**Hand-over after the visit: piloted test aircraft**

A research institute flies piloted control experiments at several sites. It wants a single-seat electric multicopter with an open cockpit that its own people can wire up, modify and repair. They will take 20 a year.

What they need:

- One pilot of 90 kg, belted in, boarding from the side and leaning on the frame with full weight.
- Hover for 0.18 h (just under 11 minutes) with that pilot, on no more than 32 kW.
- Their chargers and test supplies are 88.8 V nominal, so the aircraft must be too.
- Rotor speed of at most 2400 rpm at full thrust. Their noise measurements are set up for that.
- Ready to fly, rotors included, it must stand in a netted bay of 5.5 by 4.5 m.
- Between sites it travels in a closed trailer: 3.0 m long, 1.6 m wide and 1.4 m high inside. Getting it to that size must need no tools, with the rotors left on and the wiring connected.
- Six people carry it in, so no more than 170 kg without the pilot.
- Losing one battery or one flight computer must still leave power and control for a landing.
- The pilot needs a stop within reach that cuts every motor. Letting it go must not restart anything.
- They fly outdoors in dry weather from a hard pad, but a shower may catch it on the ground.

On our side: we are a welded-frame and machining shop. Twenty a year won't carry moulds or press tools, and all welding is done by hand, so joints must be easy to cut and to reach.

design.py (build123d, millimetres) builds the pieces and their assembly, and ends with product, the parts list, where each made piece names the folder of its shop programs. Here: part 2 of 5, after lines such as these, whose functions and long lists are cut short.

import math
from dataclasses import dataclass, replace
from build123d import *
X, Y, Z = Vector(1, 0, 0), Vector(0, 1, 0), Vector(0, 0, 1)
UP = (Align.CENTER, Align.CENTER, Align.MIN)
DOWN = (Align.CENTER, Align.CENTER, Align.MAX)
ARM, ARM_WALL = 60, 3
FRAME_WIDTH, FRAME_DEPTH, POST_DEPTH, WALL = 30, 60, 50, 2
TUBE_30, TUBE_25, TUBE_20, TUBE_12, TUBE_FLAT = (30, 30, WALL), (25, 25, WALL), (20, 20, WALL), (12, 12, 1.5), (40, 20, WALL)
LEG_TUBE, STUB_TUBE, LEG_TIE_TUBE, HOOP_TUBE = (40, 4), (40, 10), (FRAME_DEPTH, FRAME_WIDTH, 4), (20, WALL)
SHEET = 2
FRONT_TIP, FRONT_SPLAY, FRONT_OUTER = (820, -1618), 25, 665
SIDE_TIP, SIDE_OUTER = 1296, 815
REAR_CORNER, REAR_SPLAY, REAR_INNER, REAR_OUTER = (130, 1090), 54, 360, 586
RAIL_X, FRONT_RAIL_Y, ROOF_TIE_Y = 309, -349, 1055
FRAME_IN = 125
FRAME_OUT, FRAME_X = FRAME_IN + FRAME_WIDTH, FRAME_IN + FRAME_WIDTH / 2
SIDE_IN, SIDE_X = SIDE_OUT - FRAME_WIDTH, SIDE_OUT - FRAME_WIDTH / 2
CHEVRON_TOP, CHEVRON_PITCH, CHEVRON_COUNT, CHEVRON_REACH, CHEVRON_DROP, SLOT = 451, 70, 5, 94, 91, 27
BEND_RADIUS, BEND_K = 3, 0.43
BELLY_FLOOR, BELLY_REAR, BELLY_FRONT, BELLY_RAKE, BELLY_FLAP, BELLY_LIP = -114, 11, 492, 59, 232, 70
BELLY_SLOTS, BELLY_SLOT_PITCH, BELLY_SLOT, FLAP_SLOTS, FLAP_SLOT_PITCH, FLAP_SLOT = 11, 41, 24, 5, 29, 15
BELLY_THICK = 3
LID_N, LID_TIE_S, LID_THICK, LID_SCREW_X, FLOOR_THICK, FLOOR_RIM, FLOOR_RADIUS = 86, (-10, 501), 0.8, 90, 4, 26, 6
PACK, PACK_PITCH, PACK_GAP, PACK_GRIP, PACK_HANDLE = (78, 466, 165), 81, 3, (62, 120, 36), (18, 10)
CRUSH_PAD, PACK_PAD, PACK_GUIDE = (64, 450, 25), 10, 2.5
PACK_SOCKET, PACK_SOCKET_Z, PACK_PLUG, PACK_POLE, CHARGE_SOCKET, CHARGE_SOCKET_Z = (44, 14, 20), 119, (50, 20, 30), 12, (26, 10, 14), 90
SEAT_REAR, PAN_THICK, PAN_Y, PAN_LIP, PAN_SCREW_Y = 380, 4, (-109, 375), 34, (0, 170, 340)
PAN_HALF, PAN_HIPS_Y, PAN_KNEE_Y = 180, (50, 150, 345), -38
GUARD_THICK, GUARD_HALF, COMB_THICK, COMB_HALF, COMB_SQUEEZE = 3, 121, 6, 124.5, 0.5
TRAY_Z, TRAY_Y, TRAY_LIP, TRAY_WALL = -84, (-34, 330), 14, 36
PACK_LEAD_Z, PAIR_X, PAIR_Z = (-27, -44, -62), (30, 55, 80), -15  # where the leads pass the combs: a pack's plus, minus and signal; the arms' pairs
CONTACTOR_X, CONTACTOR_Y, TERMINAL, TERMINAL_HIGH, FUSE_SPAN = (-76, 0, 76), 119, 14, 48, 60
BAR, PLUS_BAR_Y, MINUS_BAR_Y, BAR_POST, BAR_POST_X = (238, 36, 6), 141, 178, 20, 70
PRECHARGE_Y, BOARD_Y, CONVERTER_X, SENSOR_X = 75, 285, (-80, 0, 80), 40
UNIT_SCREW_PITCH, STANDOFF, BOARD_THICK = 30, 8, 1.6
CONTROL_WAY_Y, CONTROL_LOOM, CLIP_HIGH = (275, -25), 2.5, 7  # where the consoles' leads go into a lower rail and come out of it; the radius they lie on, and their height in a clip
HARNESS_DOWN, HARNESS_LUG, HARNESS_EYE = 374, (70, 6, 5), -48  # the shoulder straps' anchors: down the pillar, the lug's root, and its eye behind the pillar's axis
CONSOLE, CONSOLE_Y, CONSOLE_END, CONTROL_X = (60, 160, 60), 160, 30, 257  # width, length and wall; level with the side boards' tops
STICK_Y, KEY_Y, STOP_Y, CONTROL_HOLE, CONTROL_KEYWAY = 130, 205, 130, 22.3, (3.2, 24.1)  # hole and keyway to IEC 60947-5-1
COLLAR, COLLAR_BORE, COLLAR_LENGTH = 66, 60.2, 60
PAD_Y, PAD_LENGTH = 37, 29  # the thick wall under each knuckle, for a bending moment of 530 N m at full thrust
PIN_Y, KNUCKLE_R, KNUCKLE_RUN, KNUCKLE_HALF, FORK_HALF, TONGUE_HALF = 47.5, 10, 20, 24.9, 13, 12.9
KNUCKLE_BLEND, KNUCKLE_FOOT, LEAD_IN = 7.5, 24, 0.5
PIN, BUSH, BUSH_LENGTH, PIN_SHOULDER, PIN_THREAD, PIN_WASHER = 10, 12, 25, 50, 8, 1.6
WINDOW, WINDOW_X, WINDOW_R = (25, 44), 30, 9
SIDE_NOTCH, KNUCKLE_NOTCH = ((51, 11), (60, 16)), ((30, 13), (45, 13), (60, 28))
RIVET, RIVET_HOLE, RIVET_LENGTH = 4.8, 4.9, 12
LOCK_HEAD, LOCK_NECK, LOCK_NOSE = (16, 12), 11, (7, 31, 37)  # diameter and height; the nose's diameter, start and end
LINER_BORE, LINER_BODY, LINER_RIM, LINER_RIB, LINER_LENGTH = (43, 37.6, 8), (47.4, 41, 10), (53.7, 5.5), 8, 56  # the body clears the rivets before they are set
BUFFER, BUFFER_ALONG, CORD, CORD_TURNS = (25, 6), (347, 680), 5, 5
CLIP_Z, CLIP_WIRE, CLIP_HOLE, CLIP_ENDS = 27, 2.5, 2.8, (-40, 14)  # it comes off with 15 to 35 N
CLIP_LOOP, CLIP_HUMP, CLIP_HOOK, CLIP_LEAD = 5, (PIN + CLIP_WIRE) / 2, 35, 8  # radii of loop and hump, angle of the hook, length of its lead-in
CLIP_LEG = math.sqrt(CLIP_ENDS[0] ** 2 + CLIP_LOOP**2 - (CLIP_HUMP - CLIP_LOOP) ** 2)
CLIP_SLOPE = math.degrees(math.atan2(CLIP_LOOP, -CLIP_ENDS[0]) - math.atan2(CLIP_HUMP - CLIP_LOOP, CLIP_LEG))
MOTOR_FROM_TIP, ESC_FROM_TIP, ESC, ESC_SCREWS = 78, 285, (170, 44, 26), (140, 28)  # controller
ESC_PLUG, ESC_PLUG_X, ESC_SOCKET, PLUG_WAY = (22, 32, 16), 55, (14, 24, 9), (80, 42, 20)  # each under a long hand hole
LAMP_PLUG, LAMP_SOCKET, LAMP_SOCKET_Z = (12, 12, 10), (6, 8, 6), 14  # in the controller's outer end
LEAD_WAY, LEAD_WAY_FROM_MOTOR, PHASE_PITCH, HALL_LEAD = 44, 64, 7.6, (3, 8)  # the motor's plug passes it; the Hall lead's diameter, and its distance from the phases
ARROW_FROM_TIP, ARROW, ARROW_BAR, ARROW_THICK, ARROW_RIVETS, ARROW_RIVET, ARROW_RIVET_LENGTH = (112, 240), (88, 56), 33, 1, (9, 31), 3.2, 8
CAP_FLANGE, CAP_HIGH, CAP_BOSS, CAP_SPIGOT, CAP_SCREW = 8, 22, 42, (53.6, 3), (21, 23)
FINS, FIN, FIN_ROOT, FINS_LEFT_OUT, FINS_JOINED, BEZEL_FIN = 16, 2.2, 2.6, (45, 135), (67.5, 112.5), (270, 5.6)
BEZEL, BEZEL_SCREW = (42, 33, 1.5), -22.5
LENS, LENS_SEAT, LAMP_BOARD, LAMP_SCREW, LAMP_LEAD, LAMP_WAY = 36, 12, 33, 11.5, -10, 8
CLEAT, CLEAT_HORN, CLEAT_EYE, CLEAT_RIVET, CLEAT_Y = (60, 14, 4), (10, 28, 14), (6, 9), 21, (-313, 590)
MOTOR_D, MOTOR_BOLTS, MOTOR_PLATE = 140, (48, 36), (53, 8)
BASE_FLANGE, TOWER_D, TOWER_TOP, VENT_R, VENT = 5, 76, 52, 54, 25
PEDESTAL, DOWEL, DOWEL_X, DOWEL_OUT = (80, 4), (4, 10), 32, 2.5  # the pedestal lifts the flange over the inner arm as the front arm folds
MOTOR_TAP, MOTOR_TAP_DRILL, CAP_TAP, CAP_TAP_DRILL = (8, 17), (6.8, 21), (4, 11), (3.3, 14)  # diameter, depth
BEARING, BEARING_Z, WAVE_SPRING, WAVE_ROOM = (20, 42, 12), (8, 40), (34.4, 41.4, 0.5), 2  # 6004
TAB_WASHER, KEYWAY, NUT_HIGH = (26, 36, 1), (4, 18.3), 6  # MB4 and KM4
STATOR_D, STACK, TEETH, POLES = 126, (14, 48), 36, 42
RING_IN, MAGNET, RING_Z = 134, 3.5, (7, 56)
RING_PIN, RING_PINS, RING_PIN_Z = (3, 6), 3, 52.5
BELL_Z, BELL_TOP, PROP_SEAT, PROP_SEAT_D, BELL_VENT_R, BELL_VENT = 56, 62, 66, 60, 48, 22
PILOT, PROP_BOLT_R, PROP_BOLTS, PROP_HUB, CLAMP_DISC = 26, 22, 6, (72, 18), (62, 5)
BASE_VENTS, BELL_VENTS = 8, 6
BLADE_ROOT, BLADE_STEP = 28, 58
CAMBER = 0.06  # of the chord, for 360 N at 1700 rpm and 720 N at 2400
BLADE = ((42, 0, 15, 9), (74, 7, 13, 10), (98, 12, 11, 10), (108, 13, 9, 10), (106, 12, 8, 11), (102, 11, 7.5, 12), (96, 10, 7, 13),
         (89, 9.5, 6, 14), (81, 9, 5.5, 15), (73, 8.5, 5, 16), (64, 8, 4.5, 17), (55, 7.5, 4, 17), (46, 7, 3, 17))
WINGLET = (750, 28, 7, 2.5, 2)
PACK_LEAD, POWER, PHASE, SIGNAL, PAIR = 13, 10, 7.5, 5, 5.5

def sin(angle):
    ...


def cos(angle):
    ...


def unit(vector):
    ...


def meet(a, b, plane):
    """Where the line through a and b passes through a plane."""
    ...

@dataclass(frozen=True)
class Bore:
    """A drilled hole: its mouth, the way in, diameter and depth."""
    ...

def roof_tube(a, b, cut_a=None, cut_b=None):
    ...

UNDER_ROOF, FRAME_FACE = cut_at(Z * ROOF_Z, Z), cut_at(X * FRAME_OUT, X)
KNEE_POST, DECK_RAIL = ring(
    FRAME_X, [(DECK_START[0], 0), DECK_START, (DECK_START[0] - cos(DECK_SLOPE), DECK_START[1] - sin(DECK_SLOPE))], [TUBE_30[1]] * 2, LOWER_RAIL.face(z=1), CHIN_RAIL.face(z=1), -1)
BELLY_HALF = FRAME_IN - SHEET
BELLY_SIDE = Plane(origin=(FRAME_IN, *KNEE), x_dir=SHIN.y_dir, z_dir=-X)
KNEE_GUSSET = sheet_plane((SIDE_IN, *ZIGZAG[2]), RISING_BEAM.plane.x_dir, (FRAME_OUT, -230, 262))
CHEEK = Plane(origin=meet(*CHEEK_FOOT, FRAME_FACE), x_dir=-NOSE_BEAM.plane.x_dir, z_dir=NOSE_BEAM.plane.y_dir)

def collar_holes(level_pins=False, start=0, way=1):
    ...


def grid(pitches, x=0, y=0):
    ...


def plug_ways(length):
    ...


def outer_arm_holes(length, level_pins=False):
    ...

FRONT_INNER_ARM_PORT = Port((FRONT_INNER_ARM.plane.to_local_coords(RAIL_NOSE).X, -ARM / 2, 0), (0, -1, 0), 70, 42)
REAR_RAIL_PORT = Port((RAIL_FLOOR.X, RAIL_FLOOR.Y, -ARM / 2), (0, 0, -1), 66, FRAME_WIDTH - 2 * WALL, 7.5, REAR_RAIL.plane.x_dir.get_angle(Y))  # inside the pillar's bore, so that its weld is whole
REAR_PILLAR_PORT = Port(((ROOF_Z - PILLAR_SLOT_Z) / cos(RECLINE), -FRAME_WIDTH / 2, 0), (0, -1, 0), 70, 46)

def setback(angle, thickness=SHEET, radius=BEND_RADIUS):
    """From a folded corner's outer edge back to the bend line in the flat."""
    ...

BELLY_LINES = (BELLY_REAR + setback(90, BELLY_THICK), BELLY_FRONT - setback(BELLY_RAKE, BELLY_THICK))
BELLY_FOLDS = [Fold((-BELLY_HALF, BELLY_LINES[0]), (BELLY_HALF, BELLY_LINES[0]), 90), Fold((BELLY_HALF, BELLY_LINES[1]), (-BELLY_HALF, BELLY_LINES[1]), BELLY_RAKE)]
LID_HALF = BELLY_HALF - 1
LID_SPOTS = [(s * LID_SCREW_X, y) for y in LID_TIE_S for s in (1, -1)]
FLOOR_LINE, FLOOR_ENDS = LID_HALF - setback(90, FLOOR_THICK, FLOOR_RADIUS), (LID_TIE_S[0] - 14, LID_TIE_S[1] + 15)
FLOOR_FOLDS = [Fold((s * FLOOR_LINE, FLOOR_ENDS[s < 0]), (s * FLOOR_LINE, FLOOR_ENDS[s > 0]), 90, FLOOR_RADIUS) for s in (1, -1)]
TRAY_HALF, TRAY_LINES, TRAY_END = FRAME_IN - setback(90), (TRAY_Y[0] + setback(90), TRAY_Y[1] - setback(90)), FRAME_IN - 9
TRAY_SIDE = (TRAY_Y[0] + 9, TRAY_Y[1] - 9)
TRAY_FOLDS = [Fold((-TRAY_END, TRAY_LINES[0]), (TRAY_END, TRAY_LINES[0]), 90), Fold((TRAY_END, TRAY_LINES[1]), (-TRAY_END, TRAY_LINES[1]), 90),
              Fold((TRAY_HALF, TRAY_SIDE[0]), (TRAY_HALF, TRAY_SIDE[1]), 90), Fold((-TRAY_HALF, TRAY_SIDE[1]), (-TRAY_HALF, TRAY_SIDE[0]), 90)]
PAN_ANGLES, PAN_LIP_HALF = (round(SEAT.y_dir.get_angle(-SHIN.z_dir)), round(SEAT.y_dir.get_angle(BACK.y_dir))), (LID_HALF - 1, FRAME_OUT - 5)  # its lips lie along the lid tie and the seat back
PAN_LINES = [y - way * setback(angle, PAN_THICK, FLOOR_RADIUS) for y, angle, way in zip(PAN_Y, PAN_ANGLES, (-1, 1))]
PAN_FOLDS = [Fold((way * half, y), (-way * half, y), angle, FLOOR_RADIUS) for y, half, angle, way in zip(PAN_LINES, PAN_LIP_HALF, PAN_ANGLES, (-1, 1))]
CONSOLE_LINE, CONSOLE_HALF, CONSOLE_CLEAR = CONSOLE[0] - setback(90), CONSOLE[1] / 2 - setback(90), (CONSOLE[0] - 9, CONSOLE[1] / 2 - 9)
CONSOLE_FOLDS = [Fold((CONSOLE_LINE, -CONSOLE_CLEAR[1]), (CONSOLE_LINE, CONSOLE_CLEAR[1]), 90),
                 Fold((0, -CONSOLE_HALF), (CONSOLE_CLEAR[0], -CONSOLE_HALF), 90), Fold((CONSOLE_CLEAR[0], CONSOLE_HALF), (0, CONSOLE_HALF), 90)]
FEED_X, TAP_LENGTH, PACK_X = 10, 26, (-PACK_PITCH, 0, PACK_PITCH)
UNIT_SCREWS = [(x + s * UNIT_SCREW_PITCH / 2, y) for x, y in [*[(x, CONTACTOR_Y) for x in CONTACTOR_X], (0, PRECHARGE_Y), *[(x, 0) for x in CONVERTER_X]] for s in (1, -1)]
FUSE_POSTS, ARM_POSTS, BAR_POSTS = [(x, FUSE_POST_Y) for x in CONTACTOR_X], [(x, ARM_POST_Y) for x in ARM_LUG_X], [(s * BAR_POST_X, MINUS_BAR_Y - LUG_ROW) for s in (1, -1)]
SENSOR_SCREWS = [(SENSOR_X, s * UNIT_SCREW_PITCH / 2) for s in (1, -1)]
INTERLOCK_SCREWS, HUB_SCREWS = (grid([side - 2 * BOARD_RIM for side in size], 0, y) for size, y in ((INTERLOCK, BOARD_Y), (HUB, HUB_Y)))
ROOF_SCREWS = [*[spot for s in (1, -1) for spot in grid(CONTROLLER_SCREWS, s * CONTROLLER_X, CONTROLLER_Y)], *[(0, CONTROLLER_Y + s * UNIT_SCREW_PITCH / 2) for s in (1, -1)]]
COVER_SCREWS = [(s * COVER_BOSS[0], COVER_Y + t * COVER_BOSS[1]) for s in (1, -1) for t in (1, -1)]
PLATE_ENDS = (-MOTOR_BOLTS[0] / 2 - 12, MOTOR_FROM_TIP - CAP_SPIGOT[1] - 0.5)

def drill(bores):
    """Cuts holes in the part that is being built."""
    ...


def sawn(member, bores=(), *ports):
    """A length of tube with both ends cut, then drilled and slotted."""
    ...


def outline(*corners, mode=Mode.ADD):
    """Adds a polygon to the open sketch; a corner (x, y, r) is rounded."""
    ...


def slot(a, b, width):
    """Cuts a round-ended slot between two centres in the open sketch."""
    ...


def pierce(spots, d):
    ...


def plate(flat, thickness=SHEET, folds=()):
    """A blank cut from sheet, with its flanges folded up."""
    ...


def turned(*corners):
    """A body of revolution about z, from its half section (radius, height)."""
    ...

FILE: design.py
def knee_gusset_flat():
    foot = KNEE_GUSSET.to_local_coords(meet(KNEE_GUSSET.origin, KNEE_GUSSET.origin + KNEE_GUSSET.y_dir, FRAME_FACE)).Y
    with BuildSketch() as flat:
        outline((2, 0), (208, 0), (-30, foot), (-120, foot))
    return flat.sketch


def make_knee_gusset():
    return plate(knee_gusset_flat())


def cheek_flat():
    """Fills the corner between the nose beam and the nose post."""
    lean = CHEEK.y_dir.X / CHEEK.x_dir.X
    with BuildSketch() as flat:
        outline((0, 0), (170, 0), (170, 3), (20, 26, 40), (6 - 56 * lean, 56), (-56 * lean, 56))
    return flat.sketch


def make_cheek():
    return plate(cheek_flat())


def nose_plate_flat():
    low = TUBE_FLAT[1] + 2
    with BuildSketch() as flat:
        half = [(FRAME_IN, low), (FRAME_IN, 190), (FRAME_IN - 4, 190), (84, 90, 20)]
        outline(*half, (0, 38, 20), *[(-x, *rest) for x, *rest in half[::-1]])
    return flat.sketch


def make_nose_plate():
    return plate(nose_plate_flat())


def side_deck_flat():
    with BuildSketch() as flat:
        outline((FRAME_IN + 4, -3), (FRAME_IN + 4, -640), (FRAME_OUT + 4, -640), (FRAME_OUT + 18, -272, 20), (SIDE_IN, -272), (SIDE_IN, 145), (FRAME_OUT + 3, 145, 10), (FRAME_OUT + 3, -3))
        for x in (198, 240):
            slot((x, 115), (x, -240), 10)
    return flat.sketch


def make_side_deck():
    return plate(side_deck_flat())


def belly_side_flat():
    deck = [BELLY_SIDE.to_local_coords(DECK_RAIL.at(x, 0, 4)) for x in (8, DECK_RAIL.length - 20)]
    rake = Vector(cos(BELLY_RAKE), sin(BELLY_RAKE))
    nose = Vector(BELLY_FRONT + 4, BELLY_FLOOR - 2)
    with BuildSketch() as flat:
        outline((BELLY_REAR - 4, BELLY_FLOOR - 2, 4), (nose.X, nose.Y, 4), tuple(nose + rake * (BELLY_FLAP + 14))[:2], tuple(deck[1])[:2], tuple(deck[0])[:2], (deck[0].X + 20, 0, 10), (BELLY_REAR - 4, -12, 10))
        for k in range(BELLY_SLOTS):
            foot = Vector(BELLY_REAR + 52 + k * BELLY_SLOT_PITCH, BELLY_FLOOR + 28)
            slot(foot, foot + rake * 66, BELLY_SLOT)
        slot((75, FRAME_DEPTH + 14), (470, FRAME_DEPTH + 22), 24)
    return flat.sketch


def make_belly_side():
    return plate(belly_side_flat())


def belly_floor_flat():
    rear, front = BELLY_LINES
    with BuildSketch() as flat:
        outline((-BELLY_HALF, rear - BELLY_LIP), (BELLY_HALF, rear - BELLY_LIP), (BELLY_HALF, front + BELLY_FLAP), (-BELLY_HALF, front + BELLY_FLAP))
        for side in (1, -1):
            for up in (24 + k * FLAP_SLOT_PITCH for k in range(FLAP_SLOTS)):
                slot((side * 20, front + up), (side * 100, front + up + 34), FLAP_SLOT)
            slot((side * 24, front + 205), (side * 96, front + 205), 24)
            slot((side * PACK_PITCH / 2, rear + 100), (side * PACK_PITCH / 2, front - 100), 12)  # drains
    return flat.sketch


def make_belly_floor():
    return plate(belly_floor_flat(), BELLY_THICK, BELLY_FOLDS)


def fire_lid_flat():
    """The fire barrier over the packs"""
    with BuildSketch() as flat:
        outline(*[(s * LID_HALF, FLOOR_ENDS[end], 6) for s, end in ((-1, 0), (1, 0), (1, 1), (-1, 1))])
        pierce(LID_SPOTS, 7)
    return flat.sketch


def make_fire_lid():
    return plate(fire_lid_flat(), LID_THICK)


def foot_floor_flat():
    """Its two rims carry a standing pilot from tie to tie, clear of the packs"""
    half, (rear, front) = FLOOR_LINE + FLOOR_RIM, FLOOR_ENDS
    with BuildSketch() as flat:
        outline((-half, rear, 12), (half, rear, 12), (half, front, 12), (-half, front, 12))
        pierce(LID_SPOTS, 6)
    return flat.sketch


def make_foot_floor():
    return plate(foot_floor_flat(), FLOOR_THICK, FLOOR_FOLDS)


def harness_lug_flat():
    """Lapped on a rear pillar's inner face, whose axis is y = 0"""
    half, root = HARNESS_LUG[0] / 2, HARNESS_LUG[1]
    with BuildSketch() as flat:
        outline((half, root, 6), (-half, root, 6), (-half, -FRAME_DEPTH / 2, 20), (-14, HARNESS_EYE - 17, 14), (14, HARNESS_EYE - 17, 14), (half, -FRAME_DEPTH / 2, 20))
        pierce([(0, HARNESS_EYE)], 10.5)
    return flat.sketch


def make_harness_lug():
    return plate(harness_lug_flat(), HARNESS_LUG[2])


def seat_pan_flat():
    """Lies on the lower rails, in the corner that they make with the pillars"""
    (front, rear), (knee, hip) = PAN_LINES, PAN_LIP_HALF
    with BuildSketch() as flat:
        half = [(knee, front - PAN_LIP, 8), (knee, PAN_KNEE_Y, 5), (FRAME_OUT, PAN_KNEE_Y, 10), (FRAME_OUT, PAN_HIPS_Y[0], 80), (PAN_HALF, PAN_HIPS_Y[1], 80),
                (PAN_HALF, PAN_HIPS_Y[2], 20), (hip, rear - 12, 3), (hip, rear + PAN_LIP, 15)]
        outline(*half, *[(-x, *rest) for x, *rest in half[::-1]])
        pierce([(s * FRAME_X, y) for s in (1, -1) for y in PAN_SCREW_Y], 6)
    return flat.sketch


def make_seat_pan():
    return plate(seat_pan_flat(), PAN_THICK, PAN_FOLDS)


def shelf_flat(side):
    """A console, face down: x runs inward from the side board, and its wall stands between the controls and the pilot's thigh.
    The right one (-1) has the stick, the left one the stop button and the key"""
    spots = [(SIDE_IN - CONTROL_X, side * (y - CONSOLE_Y)) for y in ((KEY_Y, STOP_Y) if side > 0 else (STICK_Y,))]
    with BuildSketch() as flat:
        Rectangle(CONSOLE_LINE + CONSOLE[2] - setback(90), 2 * CONSOLE_CLEAR[1], align=(Align.MIN, Align.CENTER))
        Rectangle(CONSOLE_CLEAR[0], 2 * (CONSOLE_HALF + CONSOLE_END - setback(90)), align=(Align.MIN, Align.CENTER))
        fillet(flat.vertices().group_by(Axis.X)[-1], 10)
        pierce(spots, CONTROL_HOLE)
        with Locations(*[(x, y + side * (CONTROL_KEYWAY[1] - 0.75 * CONTROL_HOLE)) for x, y in spots]):
            Rectangle(CONTROL_KEYWAY[0], CONTROL_HOLE / 2, mode=Mode.SUBTRACT)
    return flat.sketch


def make_side_shelf():
    return plate(shelf_flat(1), folds=CONSOLE_FOLDS)


def make_console_shelf():
    return plate(shelf_flat(-1), folds=CONSOLE_FOLDS)


def power_tray_flat():
    """Hangs between the lower rails"""
    front, rear = TRAY_LINES
    with BuildSketch() as flat:
        with Locations((0, (front + rear) / 2)):
            Rectangle(2 * TRAY_END, rear - front + 2 * TRAY_LIP)
            Rectangle(2 * (TRAY_HALF + TRAY_WALL), TRAY_SIDE[1] - TRAY_SIDE[0])
        pierce(UNIT_SCREWS + SENSOR_SCREWS, 4.5)
        pierce(ARM_POSTS + BAR_POSTS, 6.6)
        pierce(FUSE_POSTS, 9)
        pierce(INTERLOCK_SCREWS, 4.2)
        pierce([(SENSOR_X, 0)], 8)
    return flat.sketch


def make_power_tray():
    return plate(power_tray_flat(), folds=TRAY_FOLDS)


COMB_Y = (TRAY_Y[0] + SHEET + COMB_THICK, TRAY_Y[1] - SHEET)  # their rear faces


def bus_guard_flat():
    """Under the seat pan, from comb to comb"""
    with BuildSketch() as flat:
        with Locations((0, sum(TRAY_Y) / 2)):
            RectangleRounded(2 * GUARD_HALF, COMB_Y[1] - COMB_Y[0] - COMB_THICK - 4, 3)
    return flat.sketch


def make_bus_guard():
    return plate(bus_guard_flat(), GUARD_THICK)


def comb_flat(leads):
    """Rubber that shuts one end of the power tray and holds the leads (x, z, width, height) off every edge. It is slit to each lead at fitting;
    the pan presses on it, and water runs out under it"""
    with BuildSketch() as flat:
        outline(*[(s * COMB_HALF, z, 2) for s, z in ((-1, TRAY_Z + BEND_RADIUS), (1, TRAY_Z + BEND_RADIUS), (1, COMB_SQUEEZE), (-1, COMB_SQUEEZE))])
        for x, z, width, high in leads:
            if width > high:
                slot((x - (width - high) / 2, z), (x + (width - high) / 2, z), high)
            else:
                pierce([(x, z)], high)
    return flat.sketch


def pack_comb_flat():
    plus, minus, signal = PACK_LEAD_Z
    return comb_flat([(x, plus, 0, PACK_LEAD) for x in CONTACTOR_X] + [(x + PACK_POLE, minus, 0, PACK_LEAD) for x in PACK_X] + [(x, signal, 0, 4.5) for x in PACK_X])


def arm_comb_flat():
    return comb_flat([(s * x, PAIR_Z, 2 * PAIR + POWER, POWER) for s in (1, -1) for x in PAIR_X] + [(s * FEED_X, PAIR_Z, 0, SIGNAL) for s in (1, -1)])


def make_pack_comb():
    return plate(pack_comb_flat(), COMB_THICK)


def make_arm_comb():
    return plate(arm_comb_flat(), COMB_THICK)

def roof_tray_flat():
    with BuildSketch() as flat:
        half = [(RAIL_X - 4, 10, 10), (RAIL_X - 64, 380, 10), (RAIL_X - 100, 380, 10), (150, 245, 60)]
        outline(*half, *[(-x, *rest) for x, *rest in half[::-1]])
        for side in (1, -1):
            slot((side * 175, 65), (side * 175, 190), SLOT)
            slot((side * 228, 65), (side * 218, 260), SLOT)
        pierce(ROOF_SCREWS + COVER_SCREWS, 4.5)
        pierce(HUB_SCREWS, 4.2)
    return flat.sketch


def make_roof_tray():
    return plate(roof_tray_flat())


def chevron_flat():
    """The point is at the origin."""
    length, high = ARROW
    with BuildSketch() as flat:
        half = [(ARROW_BAR - length - 3, high / 2), (-length - 3, high / 2, 0.6)]
        outline((6, 0, 7), *half, (-ARROW_BAR - 9, 0, 4), *[(x, -y, *rest) for x, y, *rest in half[::-1]])
        pierce([(-back, 0) for back in ARROW_RIVETS], ARROW_RIVET + 0.1)
    return flat.sketch


def make_chevron():
    return plate(chevron_flat(), ARROW_THICK)


# The hinges


def knuckle_line(side):
    """A knuckle's back: round about its pin, then down a flank that blends into the pad."""
    pin, toe = Vector(0, PIN_Y), Vector(KNUCKLE_RUN, PAD_Y)
    turn = math.degrees(math.atan2(toe.Y - pin.Y, toe.X) + math.acos(KNUCKLE_R / (toe - pin).length))
    points = [pin - X * KNUCKLE_R, pin + Y * KNUCKLE_R, pin + Vector(cos(turn), sin(turn)) * KNUCKLE_R, toe, Vector(KNUCKLE_FOOT, PAD_Y)]
    points = [Vector(point.X, side * point.Y) for point in points]
    with BuildLine() as line:
        ThreePointArc(*points[:3])
        FilletPolyline(*points[2:], radius=KNUCKLE_BLEND)
    return line.wire()


def knuckle_flat(side):
    under, wall = side * (PIN_Y - KNUCKLE_R), side * (PAD_Y - 1)
    with BuildSketch() as flat:
        with BuildLine():
            add(knuckle_line(side))
            Polyline((KNUCKLE_FOOT, side * PAD_Y), (KNUCKLE_FOOT, wall), (0, wall), (0, under))
            RadiusArc((0, under), (-KNUCKLE_R, side * PIN_Y), side * KNUCKLE_R)
        make_face()
    return flat.sketch


def window_flat():
    with BuildSketch() as flat:
        with Locations((WINDOW_X, 0)):
            RectangleRounded(*WINDOW, WINDOW_R)
    return flat.sketch


def notch_flat(corners, radius=6):
    """A notch in the collar's far rim."""
    before, rim = map(Vector, corners[-2:])
    beyond = rim + unit(rim - before) * 8
    half = [*[(x, y, radius) for x, y in corners[:-1]], (beyond.X, beyond.Y), (beyond.X + 12, beyond.Y)]
    with BuildSketch() as flat:
        outline(*half, *[(x, -y, *rest) for x, y, *rest in half[::-1]])
    return flat.sketch


def collar_rivet_holes():
    return [Bore(tuple(Vector(hole.at) - Vector(hole.along) * ((COLLAR - ARM) / 2)), hole.along, hole.d, hole.depth) for hole in collar_holes()]


def make_hinge_collar():
    """Both halves of a hinge are this piece: a fork on one face, a tongue on the other. The joint is at x = 0."""
    wall = (COLLAR - COLLAR_BORE) / 2
    with BuildPart() as part:
        with BuildSketch(Plane.YZ):
            Rectangle(COLLAR, COLLAR)
            Rectangle(COLLAR_BORE, COLLAR_BORE, mode=Mode.SUBTRACT)
        extrude(amount=COLLAR_LENGTH)
        with BuildSketch(Plane.YZ):
            Rectangle(2 * PAD_Y, COLLAR)
            Rectangle(COLLAR_BORE, COLLAR_BORE, mode=Mode.SUBTRACT)
        extrude(amount=PAD_LENGTH)
        extrude(knuckle_flat(1), KNUCKLE_HALF, dir=Z, both=True)
        with Locations((0, PAD_Y)):
            Box(4 * KNUCKLE_RUN, COLLAR, 2 * FORK_HALF, align=(Align.CENTER, Align.MIN, Align.CENTER), mode=Mode.SUBTRACT)
        extrude(knuckle_flat(-1), TONGUE_HALF, dir=Z, both=True)
        for side in (1, -1):
            with BuildSketch(Plane(origin=Z * (side * COLLAR / 2), x_dir=X, z_dir=Z * side)):
                add(window_flat())
                add(notch_flat(SIDE_NOTCH))
            with BuildSketch(Plane(origin=Y * (side * COLLAR / 2), x_dir=X, z_dir=Y * side)):
                add(notch_flat(KNUCKLE_NOTCH))
            extrude(amount=-wall, mode=Mode.SUBTRACT)
        drill(collar_rivet_holes())
        with BuildSketch(Plane.YZ.offset(COLLAR_LENGTH)):
            RectangleRounded(COLLAR_BORE + 2 * LEAD_IN, COLLAR_BORE + 2 * LEAD_IN, 2)
        extrude(amount=-3 * LEAD_IN, taper=45, mode=Mode.SUBTRACT)
        drill([Bore((0, y, -COLLAR / 2), (0, 0, 1), d, COLLAR) for y, d in ((PIN_Y, PIN), (-PIN_Y, BUSH))])
        for y, z, d in ((PIN_Y, -KNUCKLE_HALF, PIN), (-PIN_Y, -TONGUE_HALF, BUSH), (-PIN_Y, TONGUE_HALF, BUSH)):
            with Locations(Plane(origin=(0, y, z), z_dir=Z * z)):
                CounterSinkHole(d / 2, d / 2 + LEAD_IN, 1, 90)
    return part.part


def make_hinge_bush():
    return turned((PIN / 2 + 0.01, -BUSH_LENGTH / 2), (BUSH / 2, -BUSH_LENGTH / 2), (BUSH / 2, BUSH_LENGTH / 2), (PIN / 2 + 0.01, BUSH_LENGTH / 2))


PIVOT_END = PIN_SHOULDER - KNUCKLE_HALF


def make_pivot_screw():
    """Shoulder 10 x 50 and M8 as ISO 7379; z = 0 is the middle of the knuckle. The shoulder bears in both ears, and the nut is drawn against its end."""
    r, seat, crest = PIN / 2 - 0.02, -KNUCKLE_HALF, PIN_THREAD / 2
    with BuildPart() as part:
        add(turned((0, seat - 7), (7, seat - 7), (8, seat - 6), (8, seat), (r, seat), (r, PIVOT_END - 0.3), (r - 0.3, PIVOT_END), (3.1, PIVOT_END), (3.1, PIVOT_END + PIN_WASHER),
                   (crest, PIVOT_END + PIN_WASHER), (crest, PIVOT_END + 12), (crest - 1, PIVOT_END + 13), (0, PIVOT_END + 13)))
        with BuildSketch(Plane.XY.offset(seat - 7)):
            RegularPolygon(2.5, 6, major_radius=False)
        extrude(amount=4, mode=Mode.SUBTRACT)
    return part.part


LOCK_BUSH_OUTSIDE = [(BUSH / 2 - LEAD_IN, TONGUE_HALF), (BUSH / 2 + 0.015, TONGUE_HALF - LEAD_IN), (BUSH / 2 + 0.015, -TONGUE_HALF)]


def make_lock_bush():
    """Pressed into the tongue, and then sized with the fork's ears by one reamer, the hinge shut"""
    return turned(*LOCK_BUSH_OUTSIDE, (PIN / 2, -TONGUE_HALF), (PIN / 2, TONGUE_HALF))


LOCK_R, LOCK_END = PIN / 2 - 0.02, -KNUCKLE_HALF - LOCK_HEAD[1]
LOCK_GRIP = (LOCK_END + 3, -KNUCKLE_HALF - 2)
LOCK_KNOB = [(LOCK_HEAD[0] / 2 - 1, LOCK_END), (LOCK_HEAD[0] / 2, LOCK_END + 1), (LOCK_HEAD[0] / 2, LOCK_GRIP[0]), (LOCK_NECK / 2, LOCK_GRIP[0]), (LOCK_NECK / 2, LOCK_GRIP[1]), (LOCK_HEAD[0] / 2, LOCK_GRIP[1])]
LOCK_SHANK = [(LOCK_HEAD[0] / 2, -KNUCKLE_HALF), (LOCK_R, -KNUCKLE_HALF), (LOCK_R, LOCK_NOSE[1]), (LOCK_NOSE[0] / 2, LOCK_NOSE[2])]


def make_lock_bolt():
    """A pin in double shear. Its tapered nose draws the hinge shut, and its waisted head is pulled with two fingers."""
    with BuildPart() as part:
        add(turned((0, LOCK_END), *LOCK_KNOB, *LOCK_SHANK, (0, LOCK_NOSE[2])))
        drill([Bore((-PIN / 2, 0, CLIP_Z), (1, 0, 0), CLIP_HOLE, PIN)])
    return part.part


def make_hinge_liner():
    """Keeps the cables off the tube's sawn edge and the rivets' tails, as the fold draws them through. Four ribs centre it between the rivets; the joint is at x = 0"""
    across, rim = LINER_RIM
    with BuildPart() as part:
        with BuildSketch(Plane.YZ):
            RectangleRounded(*LINER_BODY)
            Rectangle(across, LINER_RIB)
            Rectangle(LINER_RIB, across)
        extrude(amount=LINER_LENGTH)
        chamfer([edge for edge in part.edges().group_by(Axis.X)[-1] if max(abs(edge.center().Y), abs(edge.center().Z)) > across / 2 - 0.1], 2)
        with BuildSketch(Plane.YZ):
            RectangleRounded(across, across, 2)
        extrude(amount=rim)
        with BuildSketch(Plane.YZ):
            RectangleRounded(*LINER_BORE)
        extrude(amount=LINER_LENGTH, mode=Mode.SUBTRACT)
        chamfer(part.faces().sort_by(Axis.X)[0].inner_wires()[0].edges(), 3.5)
        chamfer(part.faces().sort_by(Axis.X)[-1].inner_wires()[0].edges(), 0.7)
    return part.part


def make_fold_buffer():
    """A folded arm is tied against it"""
    r, high = BUFFER[0] / 2, BUFFER[1]
    return turned((0, 0), (r, 0), (r - 1, high), (0, high))


def make_stow_cord():
    """Ties a folded arm and its blade to a cleat, or to the mid pillar; drawn where it is kept in flight, wound on the upper leg tie and hooked to itself"""
    with BuildPart() as part:
        with BuildSketch(Plane.YZ):
            RectangleRounded(LEG_TIE_TUBE[0] + 2 * CORD, LEG_TIE_TUBE[1] + 2 * CORD, CORD)
            Rectangle(*LEG_TIE_TUBE[:2], mode=Mode.SUBTRACT)
        extrude(amount=CORD * CORD_TURNS / 2, both=True)
    return part.part


def make_lock_clip():
    """Its straight leg goes through the lock bolt's tip, and its hooked leg springs over it."""
    loop, tip = CLIP_ENDS
    with BuildPart() as part:
        with BuildLine() as wire:
            straight = Line((tip, 0), (loop, 0))
            eye = JernArc(straight @ 1, straight % 1, CLIP_LOOP, -180 - CLIP_SLOPE)
            leg = PolarLine(eye @ 1, CLIP_LEG, -CLIP_SLOPE)
            hump = JernArc(leg @ 1, leg % 1, CLIP_HUMP, CLIP_SLOPE - CLIP_HOOK)
            hook = JernArc(hump @ 1, hump % 1, CLIP_LOOP, 2 * CLIP_HOOK)
            PolarLine(hook @ 1, CLIP_LEAD, CLIP_HOOK)
        with BuildSketch(Plane.YZ.offset(tip)):
            Circle(CLIP_WIRE / 2)
        sweep(path=wire.wire())
    return part.part


def horn_flat():
    with BuildSketch() as flat:
        RectangleRounded(*CLEAT_HORN[:2], 3)
    return flat.sketch


def cleat_flat():
    with BuildSketch() as flat:
        RectangleRounded(*CLEAT[:2], 5)
        add(horn_flat())
        fillet(flat.vertices().sort_by_distance((0, 0, 0))[:4], 3.5)
    return flat.sketch


def make_stow_cleat():
    """Takes the hook of the cord that holds a folded arm."""
    with BuildPart() as part:
        extrude(cleat_flat(), CLEAT[2], dir=Z)
        extrude(horn_flat(), CLEAT_HORN[2], dir=Z)
        drill([Bore((s * CLEAT_RIVET, 0, 0), (0, 0, 1), RIVET_HOLE, CLEAT[2]) for s in (1, -1)])
        drill([Bore((-CLEAT_HORN[0] / 2, 0, CLEAT_EYE[1]), (1, 0, 0), CLEAT_EYE[0], CLEAT_HORN[0])])
    return part.part


# The outer arms and their tips


def outer_arm(length):
    return roof_tube((0, 0, 0), (length, 0, 0))


def make_front_outer_arm():
    return sawn(outer_arm(FRONT_OUTER), outer_arm_holes(FRONT_OUTER), *plug_ways(FRONT_OUTER))


def make_side_outer_arm():
    return sawn(outer_arm(SIDE_OUTER), outer_arm_holes(SIDE_OUTER, True), *plug_ways(SIDE_OUTER))


def make_rear_outer_arm():
    return sawn(outer_arm(REAR_OUTER), outer_arm_holes(REAR_OUTER), *plug_ways(REAR_OUTER))


def fins_flat():
    """The cap's boss with its cooling fins. Two are left out for the screws, those between them are one block, and the lowest is thick for the bezel's screw."""
    with BuildSketch() as flat:
        Circle(CAP_BOSS / 2)
        outline((0, 0), *[(ARM * cos(angle), ARM * sin(angle)) for angle in FINS_JOINED])
        for angle in (k * 360 / FINS for k in range(FINS)):
            if angle not in FINS_LEFT_OUT:
                Rectangle(ARM, BEZEL_FIN[1] if angle == BEZEL_FIN[0] else FIN, rotation=angle, align=(Align.MIN, Align.CENTER))
        fillet([corner for corner in flat.vertices() if abs(Vector(corner).length - CAP_BOSS / 2) < 0.1], FIN_ROOT)
    return flat.sketch


BEZEL_TAP = ((3, 8.5), (2.5, 11))
CAP_CONE = [(CAP_BOSS / 2 + 2, CAP_HIGH), (0.75 * ARM, CAP_FLANGE)]
CAP_BORE = [(LENS / 2 + LEAD_IN, CAP_HIGH), (LENS / 2, CAP_HIGH - LEAD_IN), (LENS / 2, LENS_SEAT), (0, LENS_SEAT)]


def spigot_flat():
    with BuildSketch() as flat:
        RectangleRounded(CAP_SPIGOT[0], CAP_SPIGOT[0], 2)
    return flat.sketch


def make_tip_cap():
    """The lamp's finned heat sink; z points out of the arm, y up."""
    with BuildPart() as part:
        Box(ARM, ARM, CAP_FLANGE, align=UP)
        extrude(fins_flat(), CAP_HIGH, dir=Z)
        Box(ARM, ARM, CAP_HIGH, align=UP, mode=Mode.INTERSECT)
        extrude(spigot_flat(), CAP_SPIGOT[1], dir=-Z)
        chamfer(part.edges().group_by(Axis.Z)[0], LEAD_IN)
        add(turned((0, -CAP_SPIGOT[1]), (CAP_CONE[1][0], -CAP_SPIGOT[1]), *CAP_CONE[::-1], *CAP_BORE), mode=Mode.INTERSECT)
        drill([Bore((s * CAP_SCREW[0], CAP_SCREW[1], CAP_FLANGE), (0, 0, -1), 4.5, CAP_HIGH) for s in (1, -1)])
        drill([Bore((s * LAMP_SCREW, 0, LENS_SEAT), (0, 0, -1), 3, CAP_HIGH) for s in (1, -1)])
        drill([Bore((0, LAMP_LEAD, LENS_SEAT), (0, 0, -1), LAMP_WAY, CAP_HIGH)])
        drill([Bore((0, BEZEL_SCREW, CAP_HIGH), (0, 0, -1), *size) for size in BEZEL_TAP])
    return part.part


def make_lamp_board():
    with BuildPart() as part:
        with BuildSketch():
            Circle(LAMP_BOARD / 2)
            pierce([(s * LAMP_SCREW, 0) for s in (1, -1)], 3.2)
        extrude(amount=BOARD_THICK)
    return part.part


def make_lens():
    """A clear dome on a skirt that goes into the cap, with a step for the bezel; z = 0 is the floor of its seat."""
    r, dome, rim = LENS / 2 - 0.05, BEZEL[1] / 2 - 0.3, CAP_HIGH - LENS_SEAT
    with BuildPart() as part:
        with BuildSketch(Plane.XZ):
            with BuildLine():
                Polyline((0, rim + 6.5), (r - 6, rim + 2), (r - 3, rim - 2), (r - 1.2, rim - 2), (r - 1.2, 0), (r, 0), (r, rim), (dome, rim), (dome, rim + 3))
                ThreePointArc((dome, rim + 3), (r / 2, rim + 6.9), (0, rim + 8.5))
                Line((0, rim + 8.5), (0, rim + 6.5))
            make_face()
        revolve(axis=Axis.Z)
    return part.part


def lens_bezel_flat():
    with BuildSketch() as flat:
        Circle(BEZEL[0] / 2)
        SlotCenterPoint((0, BEZEL_SCREW + 2), (0, BEZEL_SCREW), 7)
        pierce([(0, 0)], BEZEL[1])
        pierce([(0, BEZEL_SCREW)], 3.3)
    return flat.sketch


def make_lens_bezel():
    return plate(lens_bezel_flat(), BEZEL[2])


def motor_plate_flat():
    """Backs the tube's top wall under the motor; the origin is on the motor's axis"""
    half = MOTOR_PLATE[0] / 2
    with BuildSketch() as flat:
        outline((PLATE_ENDS[0], -half, 6), (PLATE_ENDS[1], -half), (PLATE_ENDS[1], half), (PLATE_ENDS[0], half, 6))
        pierce([(0, 0), (50, 0)], 24)
    return flat.sketch


PLATE_HOLES = [Bore((x, y, MOTOR_PLATE[1]), (0, 0, -1), 9, MOTOR_PLATE[1]) for x, y in grid(MOTOR_BOLTS)]
PLATE_TAPS = [(PLATE_ENDS[1], s * CAP_SCREW[0], MOTOR_PLATE[1] / 2) for s in (1, -1)]


def make_motor_plate():
    with BuildPart() as part:
        extrude(motor_plate_flat(), MOTOR_PLATE[1], dir=Z)
        drill(PLATE_HOLES)
        drill([Bore(spot, (-1, 0, 0), *size) for spot in PLATE_TAPS for size in (CAP_TAP, CAP_TAP_DRILL)])
    return part.part


def make_motor_controller():
    with BuildPart() as part:
        Box(*ESC, align=UP)
        chamfer(part.edges().group_by(Axis.Z)[-1].filter_by(Axis.X), 4)
        drill([Bore((x, y, 0), (0, 0, 1), 4, 9) for x, y in grid(ESC_SCREWS)])
        with Locations(*[(s * ESC_PLUG_X, 0, ESC[2]) for s in (1, -1)]):
            Box(*ESC_SOCKET, align=DOWN, mode=Mode.SUBTRACT)
        with Locations((ESC[0] / 2, 0, LAMP_SOCKET_Z)):
            Box(*LAMP_SOCKET, align=(Align.MAX, Align.CENTER, Align.CENTER), mode=Mode.SUBTRACT)
    return part.part


def make_controller_plug():
    """An angled plug, low enough to slide over the controller; z = 0 is the controller's top."""
    with BuildPart() as part:
        with BuildSketch():
            RectangleRounded(*ESC_PLUG[:2], 4)
        extrude(amount=ESC_PLUG[2])
        Box(ESC_SOCKET[0] + PLUG_GRIP, *ESC_SOCKET[1:], align=DOWN)
        chamfer(part.edges().group_by(Axis.Z)[0], 1)
    return part.part


def make_lamp_plug():
    """x = 0 is the controller's end."""
    with BuildPart() as part:
        Box(*LAMP_PLUG, align=(Align.MIN, Align.CENTER, Align.CENTER))
        fillet(part.edges().filter_by(Axis.X), 2)
        Box(LAMP_SOCKET[0], LAMP_SOCKET[1] + PLUG_GRIP, LAMP_SOCKET[2], align=(Align.MAX, Align.CENTER, Align.CENTER))
    return part.part


LIP, PLUG_GRIP = 1.2, 0.06


def grommet(hole, wall, rubber=1.5):
    """Sits in a hole of that diameter, in a wall whose face is z = 0."""
    r = hole / 2
    return turned((r - rubber, -wall - rubber), (r + LIP, -wall - rubber), (r + LIP, -wall), (r, -wall), (r, 0), (r + LIP, 0), (r + LIP, rubber), (r - rubber, rubber))


def port_trim(port, wall, outer_lip=LIP):
    """A rubber channel round the edge of a cable port; the tube's face is z = 0"""
    with BuildPart() as part:
        for grow, low, high, mode in ((LIP, -wall - 1, -wall, Mode.ADD), (0, -wall, 0, Mode.ADD), (outer_lip, 0, 1, Mode.ADD), (-1, -wall - 1, 1, Mode.SUBTRACT)):
            with BuildSketch(Plane.XY.offset(low)):
                RectangleRounded(port.length + 2 * grow, port.width + 2 * grow, port.radius + grow, rotation=port.turn)
            extrude(amount=high - low, mode=mode)
    return part.part


def make_port_trim():
    return port_trim(REAR_PILLAR_PORT, WALL)


def make_arm_trim():
    return port_trim(FRONT_INNER_ARM_PORT, ARM_WALL)


def make_rail_trim():
    """The pillar's bore is flush with this port, and leaves no edge for a lip on that side."""
    return port_trim(replace(REAR_RAIL_PORT, turn=0), ARM_WALL, -0.2)


def blind_grommet(hole, rubber):
    """Shuts a hole in an arm tube, whose face is z = 0"""
    r, wall = hole / 2, ARM_WALL
    return turned((0, 0), (r - rubber, 0), (r - rubber, -wall - rubber), (r + LIP / 2, -wall - rubber), (r + LIP, -wall), (r, -wall), (r, 0), (r + LIP, 0), (r + LIP / 2, rubber), (0, rubber))


def make_lead_grommet():
    """A blind grommet, slit for the motor's leads; it stays on them when the motor comes off"""
    with BuildPart() as part:
        add(blind_grommet(LEAD_WAY, 1.5))
        with BuildSketch(Plane.XY.shift_origin((LEAD_WAY_FROM_MOTOR - VENT_R, 0, 0))):
            SlotCenterToCenter(2 * PHASE_PITCH, PHASE + 0.3, rotation=90)
            with Locations((-HALL_LEAD[1], 0)):
                Circle(HALL_LEAD[0] / 2 + 0.1)
        extrude(amount=ARM_WALL, mode=Mode.SUBTRACT)
    return part.part


def make_plug_cover():
    """An oval blind grommet; the tube's face is z = 0"""
    length, width, radius = PLUG_WAY
    with BuildPart() as part:
        for grow, low, high, mode in ((LIP, -ARM_WALL - 1, -ARM_WALL, Mode.ADD), (0, -ARM_WALL, 0, Mode.ADD), (LIP, 0, 1.5, Mode.ADD), (-1.5, -ARM_WALL - 1, 0, Mode.SUBTRACT)):
            with BuildSketch(Plane.XY.offset(low)):
                RectangleRounded(length + 2 * grow, width + 2 * grow, radius + grow)
            extrude(amount=high - low, mode=mode)
    return part.part


def make_cable_clip():
    """Holds the leads to a console, which run along x"""
    with BuildPart() as part:
        Box(18, 18, 2, align=UP)
        with Locations(Plane(origin=Z * CLIP_HIGH, z_dir=X)):
            Cylinder(CLIP_HIGH - 1, 8)
            Cylinder(CONTROL_LOOM + 2, 8, mode=Mode.SUBTRACT)
    return part.part


def make_lamp_grommet():
    """A grommet, pushed into the back of the tip cap"""
    return turned((2, -1.5), (LAMP_WAY / 2 + LIP, -1.5), (LAMP_WAY / 2 + LIP, 0), (LAMP_WAY / 2 + 0.15, 0), (LAMP_WAY / 2 + 0.15, 11), (LAMP_WAY / 2 - 0.5, 12), (2, 12))


# The motors


def polar(radius, count, start=0):
    return [(radius * cos(start + k * 360 / count), radius * sin(start + k * 360 / count)) for k in range(count)]


SEAT_R, SLIDING_R, SHOULDER_R = BEARING[1] / 2 - 0.01, BEARING[1] / 2 + 0.006, 18  # the lower seat N7, the upper H7
BASE_OUTSIDE = [(TOWER_D / 2 - 1, TOWER_TOP), (TOWER_D / 2, TOWER_TOP - 1), (TOWER_D / 2, STACK[0]), (TOWER_D / 2 + 2, STACK[0]), (TOWER_D / 2 + 2, BASE_FLANGE), (MOTOR_D / 2 - 0.5, BASE_FLANGE), (MOTOR_D / 2, BASE_FLANGE - 0.5), (MOTOR_D / 2, 0)]
BASE_FOOT = [(PEDESTAL[0] / 2, 0), (PEDESTAL[0] / 2, -PEDESTAL[1])]
BASE_LOWER_BORE = [(SEAT_R + 0.5, -PEDESTAL[1]), (SEAT_R, 0.5 - PEDESTAL[1]), (SEAT_R, BEARING_Z[0] + BEARING[2]), (SHOULDER_R, BEARING_Z[0] + BEARING[2])]
BASE_UPPER_BORE = [(SHOULDER_R, BEARING_Z[1] - WAVE_ROOM), (SLIDING_R, BEARING_Z[1] - WAVE_ROOM), (SLIDING_R, TOWER_TOP - 0.5), (SLIDING_R + 0.5, TOWER_TOP)]
DOWEL_HOLES = [Bore((s * DOWEL_X, 0, -PEDESTAL[1]), (0, 0, 1), DOWEL[0] - 0.02, DOWEL[1] + 1) for s in (1, -1)]
STATOR_PIN_HOLE, STATOR_PIN_OUT = Bore((TOWER_D / 2, 0, sum(STACK) / 2), (-1, 0, 0), RING_PIN[0], RING_PIN[1] - 2), 2


def make_motor_base():
    """Carries the stator on its tower and two 6004 bearings in its bore. The lower one takes the thrust; the upper one slides, and a wave spring loads the pair."""
    with BuildPart() as part:
        add(turned(*BASE_OUTSIDE, *BASE_FOOT, *BASE_LOWER_BORE, *BASE_UPPER_BORE))
        drill([Bore((x, y, 0), (0, 0, 1), VENT, BASE_FLANGE) for x, y in polar(VENT_R, BASE_VENTS)])
        drill([Bore((x, y, -PEDESTAL[1]), (0, 0, 1), *size) for x, y in grid(MOTOR_BOLTS) for size in (MOTOR_TAP, MOTOR_TAP_DRILL)])
        drill([*DOWEL_HOLES, STATOR_PIN_HOLE])
        with Locations(mouth(STATOR_PIN_HOLE) * Pos(0, 0, -STATOR_PIN_HOLE.depth) * Rot(180, 0, 0)):
            Cone(STATOR_PIN_HOLE.d / 2, 0, 0.3 * STATOR_PIN_HOLE.d, align=UP, mode=Mode.SUBTRACT)
    return part.part


def make_motor_dowel():
    """ISO 8734"""
    r, length = DOWEL[0] / 2, DOWEL[1]
    return turned((0, 0), (r - 0.4, 0), (r, 0.6), (r, length - 0.6), (r - 0.4, length), (0, length))


def make_wave_spring():
    """Three waves, 100 N at its working height; drawn 0.15 into the shoulder and the ring."""
    inside, outside, thick = WAVE_SPRING
    swing = (WAVE_ROOM - thick) / 2 + 0.15
    rims = [Edge.make_spline([Vector(d / 2 * cos(angle), d / 2 * sin(angle), (WAVE_ROOM - thick) / 2 + swing * cos(3 * angle)) for angle in range(0, 360, 15)], periodic=True) for d in (inside, outside)]
    with BuildPart() as part:
        add(Solid.extrude(Face.make_surface_from_curves(*rims), Z * thick))
    return part.part


def make_stator():
    """A stack of laminations with a coil on each tooth; its keyway goes over a pin in the tower."""
    high, middle = STACK[1] - STACK[0], sum(STACK) / 2
    with BuildPart() as part:
        with BuildSketch(Plane.XY.offset(STACK[0])):
            Circle(STATOR_D / 2)
            with PolarLocations(STATOR_D / 2 - 8, TEETH, 180 / TEETH):
                Rectangle(20, 2.5, mode=Mode.SUBTRACT)
            Circle(TOWER_D / 2 + 0.03, mode=Mode.SUBTRACT)
            with Locations((TOWER_D / 2, 0)):
                Rectangle(2 * STATOR_PIN_OUT + 1, RING_PIN[0] + 0.1, mode=Mode.SUBTRACT)
        extrude(amount=high)
        with Locations((0, 0, middle)), PolarLocations(STATOR_D / 2 - 10, TEETH):
            Box(14, 5, high + 11)
    return part.part


# Spring pins carry the torque from the steel ring into the bell, whose press fit eases in the cold
RING_PIN_HOLES = [Bore((x * MOTOR_D / 2, y * MOTOR_D / 2, RING_PIN_Z), (-x, -y, 0), RING_PIN[0], RING_PIN[1] + 1) for x, y in polar(1, RING_PINS, 30)]


def make_magnet_ring():
    with BuildPart() as part:
        add(turned((RING_IN / 2, RING_Z[0]), (MOTOR_D / 2 - 0.8, RING_Z[0]), (MOTOR_D / 2, RING_Z[0] + 0.8), (MOTOR_D / 2, RING_Z[1] - 0.6), (MOTOR_D / 2 - 0.6, RING_Z[1]), (RING_IN / 2, RING_Z[1])))
        with Locations((0, 0, sum(STACK) / 2)), PolarLocations(RING_IN / 2 - MAGNET / 2 + 0.5, POLES):
            Box(MAGNET + 1, 8, STACK[1] - STACK[0])
        drill(RING_PIN_HOLES)
    return part.part


def make_ring_pin():
    return sleeve(RING_PIN[0] - 1.2, *RING_PIN)


SPIGOT_R = RING_IN / 2 + 0.03
BELL_TOP_FACE = [(PROP_SEAT_D / 2 - 0.5, PROP_SEAT), (PROP_SEAT_D / 2 + 3.5, BELL_TOP), (MOTOR_D / 2 - 1.5, BELL_TOP), (MOTOR_D / 2, BELL_TOP - 1.5)]
BELL_RIM = [(MOTOR_D / 2, BELL_Z), (SPIGOT_R, BELL_Z), (SPIGOT_R, BELL_Z - 6.5), (SPIGOT_R - 0.5, BELL_Z - 7), (SPIGOT_R - 3.5, BELL_Z - 7)]
BELL_HOLLOW = [(SPIGOT_R - 3.5, BELL_Z + 1), (31, BELL_Z + 1), (31, BELL_Z - 2), (13, BELL_Z - 2), (13, TOWER_TOP)]
HUB_R = BEARING[0] / 2 - 0.02  # a press fit on the shaft
BELL_BORE = [(HUB_R + 0.5, TOWER_TOP), (HUB_R, TOWER_TOP + 0.5), (HUB_R, PROP_SEAT - 0.6), (HUB_R + 0.6, PROP_SEAT)]


def make_motor_bell():
    """Carries the magnet ring on its rim and the propeller on its hub."""
    with BuildPart() as part:
        add(turned(*BELL_TOP_FACE, *BELL_RIM, *BELL_HOLLOW, *BELL_BORE))
        drill([Bore((x, y, PROP_SEAT), (0, 0, -1), BELL_VENT, 14) for x, y in polar(BELL_VENT_R, BELL_VENTS)])
        drill([Bore((x, y, PROP_SEAT), (0, 0, -1), 6, 14) for x, y in polar(PROP_BOLT_R, PROP_BOLTS)])
        drill(RING_PIN_HOLES)
    return part.part


SHAFT_HEAD, SHAFT_FLATS, FLATS_HIGH, SHAFT_THREAD = 12, 22, 7, (-1.5, BEARING_Z[0])
NUT_Z, KEYWAY_END = BEARING_Z[0] - TAB_WASHER[2] - NUT_HIGH, BEARING_Z[0] + 3
SHAFT_PROFILE = [(0, SHAFT_THREAD[0]), (BEARING[0] / 2 - 0.8, SHAFT_THREAD[0]), (BEARING[0] / 2, SHAFT_THREAD[0] + 0.8), (BEARING[0] / 2, SHAFT_THREAD[1]), (9.2, SHAFT_THREAD[1]), (9.2, SHAFT_THREAD[1] + 2),
                 (BEARING[0] / 2, SHAFT_THREAD[1] + 2), (BEARING[0] / 2, PROP_SEAT), (PILOT / 2 - 0.03, PROP_SEAT), (PILOT / 2 - 0.03, PROP_SEAT + SHAFT_HEAD - 1), (PILOT / 2 - 1.03, PROP_SEAT + SHAFT_HEAD), (0, PROP_SEAT + SHAFT_HEAD)]


def keyway_flat():
    with BuildSketch(Plane.YZ.offset(KEYWAY[1] - BEARING[0] / 2)) as flat:
        SlotCenterPoint((0, (SHAFT_THREAD[0] + KEYWAY_END) / 2 - KEYWAY[0] / 2), (0, KEYWAY_END - KEYWAY[0] / 2), KEYWAY[0])
    return flat.sketch


def make_motor_shaft():
    """Its head holds the bell down and centres the propeller; the M20 x 1 end takes a KM4 lock nut, and has a keyway for its MB4 washer."""
    with BuildPart() as part:
        add(turned(*SHAFT_PROFILE))
        with Locations(*[(0, s * (SHAFT_FLATS / 2 + 5), PROP_SEAT + SHAFT_HEAD) for s in (1, -1)]):
            Box(PILOT, 10, FLATS_HIGH, align=DOWN, mode=Mode.SUBTRACT)
        extrude(keyway_flat(), KEYWAY[0], dir=X, mode=Mode.SUBTRACT)
    return part.part


SPACER = (20.2, 25, BEARING_Z[1] - BEARING_Z[0] - BEARING[2])


def sleeve(bore, outside, length):
    return turned((bore / 2, 0), (outside / 2, 0), (outside / 2, length), (bore / 2, length))


def make_bearing_spacer():
    return sleeve(*SPACER)


def make_bearing_inner():
    return sleeve(BEARING[0], 27, BEARING[2])


def make_bearing_outer():
    return sleeve(27.4, BEARING[1], BEARING[2])


def make_lock_nut():
    with BuildPart() as part:
        add(turned((10, 0), (16, 0), (16, NUT_HIGH - 1.5), (13, NUT_HIGH), (10, NUT_HIGH)))
        with PolarLocations(16, 4):
            Box(4, 4, 2 * NUT_HIGH, mode=Mode.SUBTRACT)
    return part.part


def make_tab_washer():
    """Its inner tab lies in the keyway. Its outer tabs slope over the nut, and one of them is bent down into a slot."""
    rim, reach, thick = TAB_WASHER[0] / 2, TAB_WASHER[1] / 2, TAB_WASHER[2]
    with BuildPart() as part:
        add(turned((BEARING[0] / 2 + 0.05, 0), (rim, 0), (reach, -2.4), (reach, thick - 2.4), (rim, thick), (BEARING[0] / 2 + 0.05, thick)))
        with BuildSketch() as tabs:
            Circle(rim + 0.5)
            with PolarLocations(rim + 2, 11):
                Rectangle(5, KEYWAY[0] - 0.2)
        extrude(amount=3, both=True, mode=Mode.INTERSECT)
        with Locations((rim + 2.1, 0)):
            Box(reach, KEYWAY[0], 8, align=(Align.MIN, Align.CENTER, Align.CENTER), mode=Mode.SUBTRACT)
        with Locations((rim + 1.6, 0, -0.3)):
            Box(thick, KEYWAY[0] - 0.2, 3.5, align=DOWN)
        with Locations((KEYWAY[1] + 0.2 - BEARING[0] / 2, 0)):
            Box(2, KEYWAY[0] - 0.2, thick, align=(Align.MIN, Align.CENTER, Align.MIN))
    return part.part


def airfoil(hand, radius, chord, angle, thick, height):
    """A blade's section; the leading edge is the high one, toward +y for hand 1."""
    shape = [(0.5, 0), (0.42, 0.4), (0.15, 0.6), (-0.2, 0.42), (-0.5, 0.06)], [(-0.5, -0.06), (-0.2, -0.22), (0.15, -0.4), (0.42, -0.32), (0.5, 0)]
    cambered = ([(u * chord, v * thick + (CAMBER * chord - 0.1 * thick) * (0.5 - 4 * u * u)) for u, v in side] for side in shape)
    upper, lower = ([Vector(radius, hand * (u * cos(angle) - v * sin(angle)), height + u * sin(angle) + v * cos(angle)) for u, v in side] for side in cambered)
    return Face(Wire([Edge.make_spline(upper), Edge.make_line(upper[-1], lower[0]), Edge.make_spline(lower)]))

def propeller(hand):
    stations = [(BLADE_ROOT + k * BLADE_STEP, *section) for k, section in enumerate(BLADE)]
    with BuildPart() as blade:
        loft([airfoil(hand, *station) for station in stations])
        loft([airfoil(hand, *station) for station in (stations[-1], WINGLET)], ruled=True)
    with BuildPart() as part:
        Cylinder(PROP_HUB[0] / 2, PROP_HUB[1], align=UP)
        with PolarLocations(0, 2):
            add(blade.part)
        with Locations((0, 0, PROP_HUB[1])):
            Cylinder(PROP_HUB[0] / 2 - 2, 5, align=UP, mode=Mode.SUBTRACT)
        drill([Bore((0, 0, 0), (0, 0, 1), PILOT + 0.1, PROP_HUB[1])] + [Bore((x, y, 0), (0, 0, 1), 6.6, PROP_HUB[1]) for x, y in polar(PROP_BOLT_R, PROP_BOLTS)])
    return part.part


def make_propeller_ccw():
    return propeller(1)


def make_propeller_cw():
    return propeller(-1)


def clamp_disc_flat():
    with BuildSketch() as flat:
        Circle(CLAMP_DISC[0] / 2)
        pierce([(0, 0)], 16)
        pierce(polar(PROP_BOLT_R, PROP_BOLTS), 6.6)
    return flat.sketch


def make_clamp_disc():
    return plate(clamp_disc_flat(), CLAMP_DISC[1])


# Supply, switchgear and avionics


def make_battery_pack():
    """Lies along y from its rear face, which has its fused socket; a handle is sunk in its top. It is charged through the socket in its front, from the well ahead of the foot floor."""
    with BuildPart() as part:
        Box(*PACK, align=(Align.CENTER, Align.MIN, Align.MIN))
        fillet(part.edges(), 5)
        with Locations((0, 0, PACK_SOCKET_Z)):
            Box(*PACK_SOCKET, align=(Align.CENTER, Align.MIN, Align.CENTER), mode=Mode.SUBTRACT)
        with Locations((0, PACK[1], CHARGE_SOCKET_Z)):
            Box(*CHARGE_SOCKET, align=(Align.CENTER, Align.MAX, Align.CENTER), mode=Mode.SUBTRACT)
        with BuildSketch(Plane(origin=(0, PACK[1] / 2, PACK[2]))):
            RectangleRounded(*PACK_GRIP[:2], 10)
        extrude(amount=-PACK_GRIP[2], mode=Mode.SUBTRACT)
        with BuildSketch(Plane.XZ.offset(-PACK[1] / 2)):
            with Locations((0, PACK[2] - PACK_HANDLE[1] / 2)):
                RectangleRounded(*PACK_HANDLE, 4)
        extrude(amount=PACK_GRIP[1] / 2, both=True)
    return part.part


def make_pack_plug():
    """The origin is on the pack's face. The leads and their contacts pass through it to the socket's poles."""
    with BuildPart() as part:
        Box(*PACK_PLUG, align=(Align.CENTER, Align.MAX, Align.CENTER))
        fillet(part.edges().filter_by(Axis.Y), 3)
        Box(PACK_SOCKET[0] + PLUG_GRIP, *PACK_SOCKET[1:], align=(Align.CENTER, Align.MIN, Align.CENTER))
        drill([Bore((side * PACK_POLE, -PACK_PLUG[1], 0), (0, 1, 0), PACK_LEAD + 0.5, PACK_PLUG[1] + PACK_SOCKET[1]) for side in (1, -1)])
    return part.part


def pack_pad_flat():
    with BuildSketch() as flat:
        RectangleRounded(2 * BELLY_HALF - 6, 60, 5)
    return flat.sketch


def make_pack_pad():
    """Foam under the lid, which squeezes it by a third and so holds the packs down."""
    return plate(pack_pad_flat(), PACK_PAD)


def make_pack_guide():
    """A slick strip at the packs' sides and ends; they slide past it with play, and have room to swell above and below it."""
    return plate(pack_pad_flat(), PACK_GUIDE)


def make_crush_pad():
    """Under each pack; it crushes before the pack does if the belly strikes."""
    with BuildPart() as part:
        Box(*CRUSH_PAD, align=UP)
    return part.part


def tapped_unit(size, radius=3):
    """A potted box with two M4 holes in its base."""
    with BuildPart() as part:
        with BuildSketch():
            RectangleRounded(*size[:2], radius)
        extrude(amount=size[2])
        drill([Bore((s * UNIT_SCREW_PITCH / 2, 0, 0), (0, 0, 1), 4, 8) for s in (1, -1)])
    return part.part


def make_contactor():
    with BuildPart() as part:
        add(tapped_unit((52, 52, 10), 8))
        with Locations((0, 0, 10)):
            Cylinder(24, TERMINAL_HIGH - 14, align=UP)
        with Locations(*[(0, s * TERMINAL, TERMINAL_HIGH) for s in (1, -1)]):
            Cylinder(9, 4, align=DOWN)
            Hole(4, 13)
    return part.part


def insulator(high, d=6):
    with BuildPart() as part:
        with BuildSketch():
            RegularPolygon(10, 6, major_radius=False, rotation=90)
        extrude(amount=high)
        drill([Bore((0, 0, z), (0, 0, way), d, 1.5 * d) for z, way in ((0, 1), (high, -1))])
    return part.part


def make_fuse_post():
    return insulator(TERMINAL_HIGH, 8)


def make_arm_post():
    return insulator(TERMINAL_HIGH + BAR[2])


def make_bar_post():
    return insulator(BAR_POST)


def bolted_fuse(hole):
    with BuildPart() as part:
        with BuildSketch():
            SlotCenterToCenter(FUSE_SPAN, 18, rotation=90)
            pierce([(0, s * FUSE_SPAN / 2) for s in (1, -1)], hole)
        extrude(amount=2)
        with Locations((0, 0, 3)):
            Box(24, 32, 12)
    return part.part


def make_pack_fuse():
    return bolted_fuse(8.6)
